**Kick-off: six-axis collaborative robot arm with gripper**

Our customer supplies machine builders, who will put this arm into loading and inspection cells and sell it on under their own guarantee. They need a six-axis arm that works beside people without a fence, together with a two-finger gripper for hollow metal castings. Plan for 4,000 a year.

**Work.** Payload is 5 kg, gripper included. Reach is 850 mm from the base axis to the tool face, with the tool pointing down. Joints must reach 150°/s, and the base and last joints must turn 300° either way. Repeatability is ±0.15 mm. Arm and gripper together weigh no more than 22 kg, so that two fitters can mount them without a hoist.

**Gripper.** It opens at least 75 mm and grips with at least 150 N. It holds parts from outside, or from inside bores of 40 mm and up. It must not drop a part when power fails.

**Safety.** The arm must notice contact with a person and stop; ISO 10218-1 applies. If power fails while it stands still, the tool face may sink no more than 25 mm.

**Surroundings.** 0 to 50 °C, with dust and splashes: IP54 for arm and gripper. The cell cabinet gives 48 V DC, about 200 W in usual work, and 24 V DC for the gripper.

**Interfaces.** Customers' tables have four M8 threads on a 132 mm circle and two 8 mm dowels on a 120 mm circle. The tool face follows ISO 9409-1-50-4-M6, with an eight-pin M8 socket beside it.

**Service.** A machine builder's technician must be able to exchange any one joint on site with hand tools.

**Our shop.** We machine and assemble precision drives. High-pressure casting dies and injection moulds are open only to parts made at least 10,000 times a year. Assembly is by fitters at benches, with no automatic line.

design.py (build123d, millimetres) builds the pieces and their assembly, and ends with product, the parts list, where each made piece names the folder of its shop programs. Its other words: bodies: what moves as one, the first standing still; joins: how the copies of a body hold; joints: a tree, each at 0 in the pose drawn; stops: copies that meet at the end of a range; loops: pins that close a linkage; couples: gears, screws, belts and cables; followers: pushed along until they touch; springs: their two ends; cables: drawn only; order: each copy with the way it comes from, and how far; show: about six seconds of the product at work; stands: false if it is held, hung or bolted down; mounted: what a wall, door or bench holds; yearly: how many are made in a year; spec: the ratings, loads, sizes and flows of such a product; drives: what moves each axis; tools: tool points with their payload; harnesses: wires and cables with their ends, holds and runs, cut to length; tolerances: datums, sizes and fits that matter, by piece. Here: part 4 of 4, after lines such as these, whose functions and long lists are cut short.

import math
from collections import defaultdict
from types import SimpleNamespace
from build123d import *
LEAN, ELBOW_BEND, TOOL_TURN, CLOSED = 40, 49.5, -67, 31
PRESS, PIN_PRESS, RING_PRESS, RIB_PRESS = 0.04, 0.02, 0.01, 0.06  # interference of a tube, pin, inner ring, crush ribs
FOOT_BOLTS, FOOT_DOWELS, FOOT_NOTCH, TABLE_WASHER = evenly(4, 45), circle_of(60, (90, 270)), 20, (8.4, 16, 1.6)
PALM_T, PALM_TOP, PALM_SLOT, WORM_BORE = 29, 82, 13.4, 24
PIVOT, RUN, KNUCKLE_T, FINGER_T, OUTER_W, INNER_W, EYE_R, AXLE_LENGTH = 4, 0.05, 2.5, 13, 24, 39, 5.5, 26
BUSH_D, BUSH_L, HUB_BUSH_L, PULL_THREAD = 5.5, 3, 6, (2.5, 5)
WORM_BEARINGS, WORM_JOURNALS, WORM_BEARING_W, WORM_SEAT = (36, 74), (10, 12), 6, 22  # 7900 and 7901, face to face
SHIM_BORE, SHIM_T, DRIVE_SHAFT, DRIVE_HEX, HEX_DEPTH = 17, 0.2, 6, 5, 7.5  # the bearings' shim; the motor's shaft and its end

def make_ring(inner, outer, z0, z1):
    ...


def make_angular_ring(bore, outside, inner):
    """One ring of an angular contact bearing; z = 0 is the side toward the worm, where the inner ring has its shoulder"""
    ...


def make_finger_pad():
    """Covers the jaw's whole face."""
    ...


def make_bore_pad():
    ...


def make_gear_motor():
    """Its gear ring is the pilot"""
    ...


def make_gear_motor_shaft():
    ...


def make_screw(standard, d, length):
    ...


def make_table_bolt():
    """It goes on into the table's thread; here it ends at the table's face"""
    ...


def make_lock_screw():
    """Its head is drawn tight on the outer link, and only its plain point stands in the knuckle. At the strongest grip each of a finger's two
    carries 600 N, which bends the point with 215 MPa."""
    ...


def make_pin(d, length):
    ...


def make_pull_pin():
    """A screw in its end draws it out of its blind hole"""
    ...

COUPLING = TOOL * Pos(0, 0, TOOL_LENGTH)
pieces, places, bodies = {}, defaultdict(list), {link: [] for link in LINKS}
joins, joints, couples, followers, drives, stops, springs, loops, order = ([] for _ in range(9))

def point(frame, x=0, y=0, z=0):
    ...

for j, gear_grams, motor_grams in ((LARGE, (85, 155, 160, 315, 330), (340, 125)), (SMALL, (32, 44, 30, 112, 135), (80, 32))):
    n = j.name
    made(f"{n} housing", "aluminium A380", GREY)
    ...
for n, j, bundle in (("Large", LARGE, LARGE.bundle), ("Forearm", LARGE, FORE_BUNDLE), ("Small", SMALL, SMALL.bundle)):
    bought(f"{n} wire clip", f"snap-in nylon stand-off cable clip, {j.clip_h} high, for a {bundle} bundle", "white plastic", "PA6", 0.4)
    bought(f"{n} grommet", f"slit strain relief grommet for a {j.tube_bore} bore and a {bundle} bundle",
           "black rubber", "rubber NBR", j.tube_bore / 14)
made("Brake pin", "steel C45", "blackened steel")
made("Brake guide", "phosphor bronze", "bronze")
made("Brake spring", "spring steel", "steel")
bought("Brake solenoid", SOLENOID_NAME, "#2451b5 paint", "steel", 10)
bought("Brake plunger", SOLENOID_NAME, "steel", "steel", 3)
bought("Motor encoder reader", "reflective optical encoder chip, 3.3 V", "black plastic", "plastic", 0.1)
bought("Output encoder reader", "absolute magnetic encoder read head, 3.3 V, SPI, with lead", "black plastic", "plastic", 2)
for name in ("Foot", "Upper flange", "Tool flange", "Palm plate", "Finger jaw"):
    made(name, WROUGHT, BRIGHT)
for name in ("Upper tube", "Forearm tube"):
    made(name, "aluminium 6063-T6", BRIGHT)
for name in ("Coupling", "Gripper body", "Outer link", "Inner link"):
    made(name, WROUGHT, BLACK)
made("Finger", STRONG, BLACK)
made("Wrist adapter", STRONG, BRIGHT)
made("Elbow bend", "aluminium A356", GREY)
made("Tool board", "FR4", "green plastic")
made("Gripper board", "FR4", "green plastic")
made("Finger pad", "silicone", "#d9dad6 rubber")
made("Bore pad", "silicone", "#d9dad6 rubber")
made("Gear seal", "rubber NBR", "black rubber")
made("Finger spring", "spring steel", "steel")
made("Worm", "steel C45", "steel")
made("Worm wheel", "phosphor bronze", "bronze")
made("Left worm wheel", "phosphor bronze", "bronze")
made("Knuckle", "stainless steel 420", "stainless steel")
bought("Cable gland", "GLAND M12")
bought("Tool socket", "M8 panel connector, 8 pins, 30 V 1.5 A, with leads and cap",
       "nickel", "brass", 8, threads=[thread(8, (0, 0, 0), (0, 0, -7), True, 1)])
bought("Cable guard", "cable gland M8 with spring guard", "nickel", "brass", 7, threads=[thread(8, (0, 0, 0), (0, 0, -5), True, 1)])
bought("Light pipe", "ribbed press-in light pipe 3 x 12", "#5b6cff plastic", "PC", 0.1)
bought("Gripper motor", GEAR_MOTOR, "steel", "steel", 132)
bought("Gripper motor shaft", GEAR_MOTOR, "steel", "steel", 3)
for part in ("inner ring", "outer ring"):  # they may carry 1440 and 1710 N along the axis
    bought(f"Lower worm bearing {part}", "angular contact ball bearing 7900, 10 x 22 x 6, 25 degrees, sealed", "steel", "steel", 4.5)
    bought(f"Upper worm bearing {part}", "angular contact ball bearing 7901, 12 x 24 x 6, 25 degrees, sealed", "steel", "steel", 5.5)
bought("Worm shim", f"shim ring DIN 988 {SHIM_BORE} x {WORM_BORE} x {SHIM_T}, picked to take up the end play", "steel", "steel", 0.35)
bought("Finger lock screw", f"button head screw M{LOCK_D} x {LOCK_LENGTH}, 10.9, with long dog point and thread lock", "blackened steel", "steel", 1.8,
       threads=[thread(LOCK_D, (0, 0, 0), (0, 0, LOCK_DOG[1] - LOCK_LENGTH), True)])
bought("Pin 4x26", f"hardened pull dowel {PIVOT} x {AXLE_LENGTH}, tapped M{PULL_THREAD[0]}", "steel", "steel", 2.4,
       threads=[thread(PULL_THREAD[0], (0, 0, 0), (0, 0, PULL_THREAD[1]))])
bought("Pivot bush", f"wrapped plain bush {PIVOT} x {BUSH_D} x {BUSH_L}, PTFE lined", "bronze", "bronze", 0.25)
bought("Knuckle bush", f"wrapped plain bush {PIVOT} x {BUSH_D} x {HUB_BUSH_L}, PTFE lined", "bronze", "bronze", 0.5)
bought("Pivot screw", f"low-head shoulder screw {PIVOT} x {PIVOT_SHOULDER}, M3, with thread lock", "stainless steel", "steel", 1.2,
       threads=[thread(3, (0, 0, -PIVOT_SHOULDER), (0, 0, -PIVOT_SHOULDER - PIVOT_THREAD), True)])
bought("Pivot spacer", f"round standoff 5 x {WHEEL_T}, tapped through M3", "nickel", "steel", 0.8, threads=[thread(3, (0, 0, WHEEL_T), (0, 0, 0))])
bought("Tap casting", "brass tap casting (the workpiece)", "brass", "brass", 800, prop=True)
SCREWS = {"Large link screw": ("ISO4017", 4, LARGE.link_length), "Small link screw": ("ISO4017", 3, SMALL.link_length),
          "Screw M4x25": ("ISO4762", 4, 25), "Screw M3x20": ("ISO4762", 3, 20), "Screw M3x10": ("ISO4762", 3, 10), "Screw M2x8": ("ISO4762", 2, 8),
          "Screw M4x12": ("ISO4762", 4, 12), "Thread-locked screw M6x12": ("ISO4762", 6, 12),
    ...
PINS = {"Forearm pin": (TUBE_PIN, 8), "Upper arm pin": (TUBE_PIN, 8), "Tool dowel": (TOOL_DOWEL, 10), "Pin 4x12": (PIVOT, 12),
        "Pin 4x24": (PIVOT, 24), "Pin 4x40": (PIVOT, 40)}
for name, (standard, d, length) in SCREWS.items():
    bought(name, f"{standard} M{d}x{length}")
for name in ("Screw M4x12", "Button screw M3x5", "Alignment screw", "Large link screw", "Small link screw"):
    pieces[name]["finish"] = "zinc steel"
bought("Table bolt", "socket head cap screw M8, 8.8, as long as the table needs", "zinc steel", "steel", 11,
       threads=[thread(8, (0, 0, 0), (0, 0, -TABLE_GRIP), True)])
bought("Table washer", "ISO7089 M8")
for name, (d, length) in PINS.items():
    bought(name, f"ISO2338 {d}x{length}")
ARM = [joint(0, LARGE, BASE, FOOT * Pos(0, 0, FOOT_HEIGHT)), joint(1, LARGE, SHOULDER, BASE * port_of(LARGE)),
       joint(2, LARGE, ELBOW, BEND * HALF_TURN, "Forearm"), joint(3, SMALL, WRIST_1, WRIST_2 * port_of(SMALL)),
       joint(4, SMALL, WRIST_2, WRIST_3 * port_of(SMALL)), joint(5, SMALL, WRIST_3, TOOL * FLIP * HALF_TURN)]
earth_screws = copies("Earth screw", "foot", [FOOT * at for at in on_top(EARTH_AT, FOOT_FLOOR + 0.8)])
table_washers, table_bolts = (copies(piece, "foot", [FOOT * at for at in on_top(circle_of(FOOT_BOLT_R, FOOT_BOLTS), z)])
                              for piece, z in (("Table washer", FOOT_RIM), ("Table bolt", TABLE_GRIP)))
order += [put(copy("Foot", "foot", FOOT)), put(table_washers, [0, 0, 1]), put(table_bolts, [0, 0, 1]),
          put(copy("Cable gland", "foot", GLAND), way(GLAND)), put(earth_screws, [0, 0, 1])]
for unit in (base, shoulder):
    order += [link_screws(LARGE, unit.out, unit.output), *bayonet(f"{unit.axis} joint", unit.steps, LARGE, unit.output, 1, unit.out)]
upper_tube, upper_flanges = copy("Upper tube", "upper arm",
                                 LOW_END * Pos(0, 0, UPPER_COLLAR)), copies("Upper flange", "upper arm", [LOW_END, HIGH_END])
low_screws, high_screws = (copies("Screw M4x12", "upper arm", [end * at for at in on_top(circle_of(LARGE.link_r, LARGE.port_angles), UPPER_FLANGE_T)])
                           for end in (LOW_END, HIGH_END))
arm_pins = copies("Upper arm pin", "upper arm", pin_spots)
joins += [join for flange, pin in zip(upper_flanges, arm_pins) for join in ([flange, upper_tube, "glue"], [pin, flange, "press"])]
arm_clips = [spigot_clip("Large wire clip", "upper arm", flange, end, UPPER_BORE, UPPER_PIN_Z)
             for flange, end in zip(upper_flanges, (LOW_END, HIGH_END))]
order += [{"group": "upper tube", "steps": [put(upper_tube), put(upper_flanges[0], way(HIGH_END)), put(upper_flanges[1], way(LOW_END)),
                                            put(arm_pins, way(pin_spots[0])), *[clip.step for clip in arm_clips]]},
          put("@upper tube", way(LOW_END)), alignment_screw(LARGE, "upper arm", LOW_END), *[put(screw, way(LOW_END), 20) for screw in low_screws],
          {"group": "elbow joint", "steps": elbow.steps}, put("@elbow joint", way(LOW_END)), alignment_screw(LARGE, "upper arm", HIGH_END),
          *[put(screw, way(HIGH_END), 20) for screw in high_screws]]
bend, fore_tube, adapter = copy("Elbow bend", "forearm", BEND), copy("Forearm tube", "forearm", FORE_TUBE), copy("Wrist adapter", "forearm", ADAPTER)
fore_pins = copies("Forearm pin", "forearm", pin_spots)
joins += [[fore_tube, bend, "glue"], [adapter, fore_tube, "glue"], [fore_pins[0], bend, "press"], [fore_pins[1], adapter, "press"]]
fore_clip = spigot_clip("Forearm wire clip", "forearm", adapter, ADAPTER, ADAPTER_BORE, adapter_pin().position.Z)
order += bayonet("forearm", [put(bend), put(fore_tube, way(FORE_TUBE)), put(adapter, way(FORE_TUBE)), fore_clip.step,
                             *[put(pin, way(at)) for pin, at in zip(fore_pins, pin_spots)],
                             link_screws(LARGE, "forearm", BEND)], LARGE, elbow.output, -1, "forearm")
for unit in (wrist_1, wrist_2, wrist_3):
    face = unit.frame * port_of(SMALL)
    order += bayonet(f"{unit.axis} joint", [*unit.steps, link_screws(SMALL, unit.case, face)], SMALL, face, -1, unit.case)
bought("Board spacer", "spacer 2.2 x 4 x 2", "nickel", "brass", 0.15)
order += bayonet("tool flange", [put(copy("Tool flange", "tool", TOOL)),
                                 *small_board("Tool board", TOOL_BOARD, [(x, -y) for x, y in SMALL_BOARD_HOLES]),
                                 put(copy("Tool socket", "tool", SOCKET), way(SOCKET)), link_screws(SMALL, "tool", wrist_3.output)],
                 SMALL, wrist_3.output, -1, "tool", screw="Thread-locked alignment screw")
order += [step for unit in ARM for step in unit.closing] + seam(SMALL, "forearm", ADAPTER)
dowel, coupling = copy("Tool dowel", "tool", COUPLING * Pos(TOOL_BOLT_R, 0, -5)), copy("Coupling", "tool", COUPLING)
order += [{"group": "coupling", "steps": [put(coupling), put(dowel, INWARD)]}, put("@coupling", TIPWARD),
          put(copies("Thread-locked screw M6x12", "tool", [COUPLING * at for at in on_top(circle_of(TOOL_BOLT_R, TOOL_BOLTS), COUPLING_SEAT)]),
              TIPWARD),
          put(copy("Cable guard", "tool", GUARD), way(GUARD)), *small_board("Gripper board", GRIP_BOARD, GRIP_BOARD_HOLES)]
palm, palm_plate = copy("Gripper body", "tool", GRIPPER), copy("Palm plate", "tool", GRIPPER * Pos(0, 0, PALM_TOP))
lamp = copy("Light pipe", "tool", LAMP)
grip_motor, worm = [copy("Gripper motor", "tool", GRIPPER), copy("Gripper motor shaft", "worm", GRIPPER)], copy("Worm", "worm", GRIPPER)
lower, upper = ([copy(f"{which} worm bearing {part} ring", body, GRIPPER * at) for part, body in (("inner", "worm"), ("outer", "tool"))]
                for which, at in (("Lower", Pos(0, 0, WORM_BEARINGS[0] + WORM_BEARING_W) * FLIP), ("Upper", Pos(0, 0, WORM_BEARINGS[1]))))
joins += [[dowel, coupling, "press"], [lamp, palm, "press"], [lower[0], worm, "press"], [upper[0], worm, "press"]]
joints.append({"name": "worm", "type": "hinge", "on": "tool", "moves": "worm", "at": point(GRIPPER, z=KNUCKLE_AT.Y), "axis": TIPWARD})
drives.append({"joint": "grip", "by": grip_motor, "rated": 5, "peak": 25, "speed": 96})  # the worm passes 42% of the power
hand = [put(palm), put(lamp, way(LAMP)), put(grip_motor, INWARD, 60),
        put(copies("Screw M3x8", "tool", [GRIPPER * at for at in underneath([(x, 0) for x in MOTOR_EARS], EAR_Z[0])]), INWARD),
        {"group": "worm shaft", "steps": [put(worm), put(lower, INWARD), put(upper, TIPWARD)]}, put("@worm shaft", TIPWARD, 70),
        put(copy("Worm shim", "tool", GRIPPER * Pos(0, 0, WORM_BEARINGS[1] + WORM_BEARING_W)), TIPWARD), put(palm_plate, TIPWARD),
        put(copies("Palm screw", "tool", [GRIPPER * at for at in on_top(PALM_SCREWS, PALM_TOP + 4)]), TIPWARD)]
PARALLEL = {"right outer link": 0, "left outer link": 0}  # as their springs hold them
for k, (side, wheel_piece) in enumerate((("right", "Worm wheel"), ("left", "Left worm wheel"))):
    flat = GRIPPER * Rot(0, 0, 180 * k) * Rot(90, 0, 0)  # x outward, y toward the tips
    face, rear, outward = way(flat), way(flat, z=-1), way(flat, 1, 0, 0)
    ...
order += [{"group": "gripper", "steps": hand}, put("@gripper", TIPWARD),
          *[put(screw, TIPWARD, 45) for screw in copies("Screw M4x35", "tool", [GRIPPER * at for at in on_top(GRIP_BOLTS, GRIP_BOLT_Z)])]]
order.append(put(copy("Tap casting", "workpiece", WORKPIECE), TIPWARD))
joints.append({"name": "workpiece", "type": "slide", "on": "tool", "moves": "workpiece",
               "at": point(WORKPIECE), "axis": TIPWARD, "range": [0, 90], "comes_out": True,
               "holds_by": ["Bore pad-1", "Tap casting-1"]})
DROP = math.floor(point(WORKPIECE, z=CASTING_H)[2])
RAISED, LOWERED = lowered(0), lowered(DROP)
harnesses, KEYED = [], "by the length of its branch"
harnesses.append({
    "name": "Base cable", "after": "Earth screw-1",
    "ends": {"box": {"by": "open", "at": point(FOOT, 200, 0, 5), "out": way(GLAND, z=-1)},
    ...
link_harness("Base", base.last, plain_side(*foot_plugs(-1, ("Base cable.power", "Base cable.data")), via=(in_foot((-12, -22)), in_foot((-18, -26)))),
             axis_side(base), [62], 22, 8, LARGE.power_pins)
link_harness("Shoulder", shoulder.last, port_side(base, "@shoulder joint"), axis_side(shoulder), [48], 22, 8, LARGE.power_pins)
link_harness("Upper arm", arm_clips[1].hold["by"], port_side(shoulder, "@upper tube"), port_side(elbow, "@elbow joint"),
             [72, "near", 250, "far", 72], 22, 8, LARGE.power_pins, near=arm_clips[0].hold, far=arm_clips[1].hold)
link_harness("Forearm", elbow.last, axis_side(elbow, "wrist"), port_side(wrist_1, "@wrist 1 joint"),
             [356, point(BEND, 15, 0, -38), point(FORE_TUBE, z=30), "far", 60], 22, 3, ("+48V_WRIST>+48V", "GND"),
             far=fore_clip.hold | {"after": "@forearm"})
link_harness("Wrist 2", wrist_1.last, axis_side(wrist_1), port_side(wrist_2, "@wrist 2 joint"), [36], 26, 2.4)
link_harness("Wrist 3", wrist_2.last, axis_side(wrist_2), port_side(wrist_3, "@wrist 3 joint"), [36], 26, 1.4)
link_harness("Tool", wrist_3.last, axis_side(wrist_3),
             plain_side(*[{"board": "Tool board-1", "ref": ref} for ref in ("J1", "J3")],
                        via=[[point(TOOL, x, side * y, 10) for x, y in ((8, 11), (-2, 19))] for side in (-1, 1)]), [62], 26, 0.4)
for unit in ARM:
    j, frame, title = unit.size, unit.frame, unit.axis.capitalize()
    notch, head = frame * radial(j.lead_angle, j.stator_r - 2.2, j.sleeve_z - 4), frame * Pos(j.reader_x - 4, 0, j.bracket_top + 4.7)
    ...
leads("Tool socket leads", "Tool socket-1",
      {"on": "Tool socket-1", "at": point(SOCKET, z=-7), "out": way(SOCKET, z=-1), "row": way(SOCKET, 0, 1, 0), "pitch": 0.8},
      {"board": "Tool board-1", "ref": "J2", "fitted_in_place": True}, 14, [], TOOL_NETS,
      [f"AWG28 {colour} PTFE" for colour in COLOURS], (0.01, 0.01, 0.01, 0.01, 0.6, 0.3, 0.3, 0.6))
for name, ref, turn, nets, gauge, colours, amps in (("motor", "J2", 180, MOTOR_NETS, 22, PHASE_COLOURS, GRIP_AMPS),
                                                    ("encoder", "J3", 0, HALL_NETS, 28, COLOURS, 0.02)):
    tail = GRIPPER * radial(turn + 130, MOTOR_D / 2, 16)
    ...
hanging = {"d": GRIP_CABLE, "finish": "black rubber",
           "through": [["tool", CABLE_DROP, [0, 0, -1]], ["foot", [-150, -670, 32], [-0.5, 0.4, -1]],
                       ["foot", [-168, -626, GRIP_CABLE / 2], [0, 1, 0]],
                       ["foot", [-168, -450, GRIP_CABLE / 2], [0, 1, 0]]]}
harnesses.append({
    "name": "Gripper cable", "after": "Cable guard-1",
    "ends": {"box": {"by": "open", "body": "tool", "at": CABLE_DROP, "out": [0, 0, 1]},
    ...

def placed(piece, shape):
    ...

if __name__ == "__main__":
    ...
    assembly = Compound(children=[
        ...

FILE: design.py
        *placed("Light pipe", make_pin(3 + RIB_PRESS, 12)),  # Light pipe
        *placed("Gripper motor", make_gear_motor()),  # Gripper motor
        *placed("Gripper motor shaft", make_gear_motor_shaft()),  # Gripper motor shaft
        *placed("Lower worm bearing inner ring", make_angular_ring(WORM_JOURNALS[0], WORM_SEAT, True)),  # Lower worm bearing inner ring
        *placed("Lower worm bearing outer ring", make_angular_ring(WORM_JOURNALS[0], WORM_SEAT, False)),  # Lower worm bearing outer ring
        *placed("Upper worm bearing inner ring", make_angular_ring(WORM_JOURNALS[1], WORM_BORE, True)),  # Upper worm bearing inner ring
        *placed("Upper worm bearing outer ring", make_angular_ring(WORM_JOURNALS[1], WORM_BORE, False)),  # Upper worm bearing outer ring
        *placed("Worm shim", make_ring(SHIM_BORE / 2, WORM_BORE / 2 - RUN, 0, SHIM_T)),  # Worm shim
        *placed("Finger pad", make_finger_pad()),  # Finger pad
        *placed("Bore pad", make_bore_pad()),  # Bore pad
        *placed("Pivot bush", make_ring((PIVOT + RUN) / 2, (BUSH_D + PIN_PRESS) / 2, 0, BUSH_L)),  # Pivot bush
        *placed("Knuckle bush", make_ring((PIVOT + RUN) / 2, (BUSH_D + PIN_PRESS) / 2, 0, HUB_BUSH_L)),  # Knuckle bush
        *placed("Large link screw", make_screw(*SCREWS["Large link screw"])),  # Large link screw
        *placed("Small link screw", make_screw(*SCREWS["Small link screw"])),  # Small link screw
        *placed("Screw M4x25", make_screw(*SCREWS["Screw M4x25"])),  # Screw M4x25
        *placed("Screw M3x20", make_screw(*SCREWS["Screw M3x20"])),  # Screw M3x20
        *placed("Screw M3x10", make_screw(*SCREWS["Screw M3x10"])),  # Screw M3x10
        *placed("Screw M2x8", make_screw(*SCREWS["Screw M2x8"])),  # Screw M2x8
        *placed("Screw M4x12", make_screw(*SCREWS["Screw M4x12"])),  # Screw M4x12
        *placed("Thread-locked screw M6x12", make_screw(*SCREWS["Thread-locked screw M6x12"])),  # Thread-locked screw M6x12
        *placed("Screw M4x35", make_screw(*SCREWS["Screw M4x35"])),  # Screw M4x35
        *placed("Button screw M3x5", make_screw(*SCREWS["Button screw M3x5"])),  # Button screw M3x5
        *placed("Button screw M3x12", make_screw(*SCREWS["Button screw M3x12"])),  # Button screw M3x12
        *placed("Earth screw", make_screw(*SCREWS["Earth screw"])),  # Earth screw
        *placed("Palm screw", make_screw(*SCREWS["Palm screw"])),  # Palm screw
        *placed("Screw M2x6", make_screw(*SCREWS["Screw M2x6"])),  # Screw M2x6
        *placed("Alignment screw", make_screw(*SCREWS["Alignment screw"])),  # Alignment screw
        *placed("Thread-locked alignment screw", make_screw(*SCREWS["Thread-locked alignment screw"])),  # Thread-locked alignment screw
        *placed("Screw M3x8", make_screw(*SCREWS["Screw M3x8"])),  # Screw M3x8
        *placed("Finger lock screw", make_lock_screw()),  # Finger lock screw
        *placed("Thread-locked hub screw", make_screw(*SCREWS["Thread-locked hub screw"])),  # Thread-locked hub screw
        *placed("Table bolt", make_table_bolt()),  # Table bolt
        *placed("Table washer", make_ring(TABLE_WASHER[0] / 2, TABLE_WASHER[1] / 2, 0, TABLE_WASHER[2])),  # Table washer
        *placed("Forearm pin", make_pin(*PINS["Forearm pin"])),  # Forearm pin
        *placed("Tool dowel", make_pin(*PINS["Tool dowel"])),  # Tool dowel
        *placed("Pin 4x12", make_pin(*PINS["Pin 4x12"])),  # Pin 4x12
        *placed("Pin 4x24", make_pin(*PINS["Pin 4x24"])),  # Pin 4x24
        *placed("Pin 4x26", make_pull_pin()),  # Pin 4x26
        *placed("Upper arm pin", make_pin(*PINS["Upper arm pin"])),  # Upper arm pin
        *placed("Pin 4x40", make_pin(*PINS["Pin 4x40"])),  # Pin 4x40
    ])

product = {
    "name": "Six-axis collaborative robot arm with two-finger gripper",
    "yearly": 4000,
    "pieces": pieces, "bodies": bodies, "joins": joins, "joints": joints, "couples": couples, "loops": loops, "stops": stops, "springs": springs,
    "followers": followers, "drives": drives, "order": order, "harnesses": harnesses, "cables": [hanging],
    "tools": [{"on": "Tool flange-1", "at": point(COUPLING), "payload_kg": 5}],  # the gripper counts as part of it
    "stands": False, "mounted": ["Foot-1", *table_bolts],
    # Each wheel is clamped between its two knuckle plates, and the holes for the drive pin and the bushes are reamed through all three.
    "tolerances": {"together": [["Knuckle", "Worm wheel"], ["Knuckle", "Left worm wheel"]]},
    "show": [{"move": {"base": 45, "shoulder": 28, "elbow": -10, "wrist 1": 50, "wrist 2": 40, "wrist 3": 90}, "seconds": 1.1},
             {"move": {"base": 25, **RAISED, "wrist 2": 0, "wrist 3": -45}, "seconds": 1.1},
             {"move": LOWERED, "seconds": 0.5}, {"move": {"grip": 6, **PARALLEL}, "seconds": 0.2},
             {"move": {**RAISED, "workpiece": DROP}, "seconds": 0.5},
             {"move": {"grip": -CLOSED, **PARALLEL}, "seconds": 0.6}, {"move": {"grip": 6, **PARALLEL}, "seconds": 0.6},
             {"move": {**LOWERED, "workpiece": 0}, "seconds": 0.5}, {"move": {"grip": 0, **PARALLEL}, "seconds": 0.2},
             {"move": {"base": 0, **RAISED, "wrist 3": 0}, "seconds": 0.9}],
    # 18.4 kg of arm and 0.9 kg of gripper. IP54 holds for the arm alone: the gripper's palm has only rubber seals beside its knuckles
    "spec": {"grams": 19300, "volts": 48, "watts": 200, "ip": 54, "celsius": [0, 50], "mates": [["Tool flange-1", "PCD 50"], ["Foot-1", "PCD 132"]]},
}
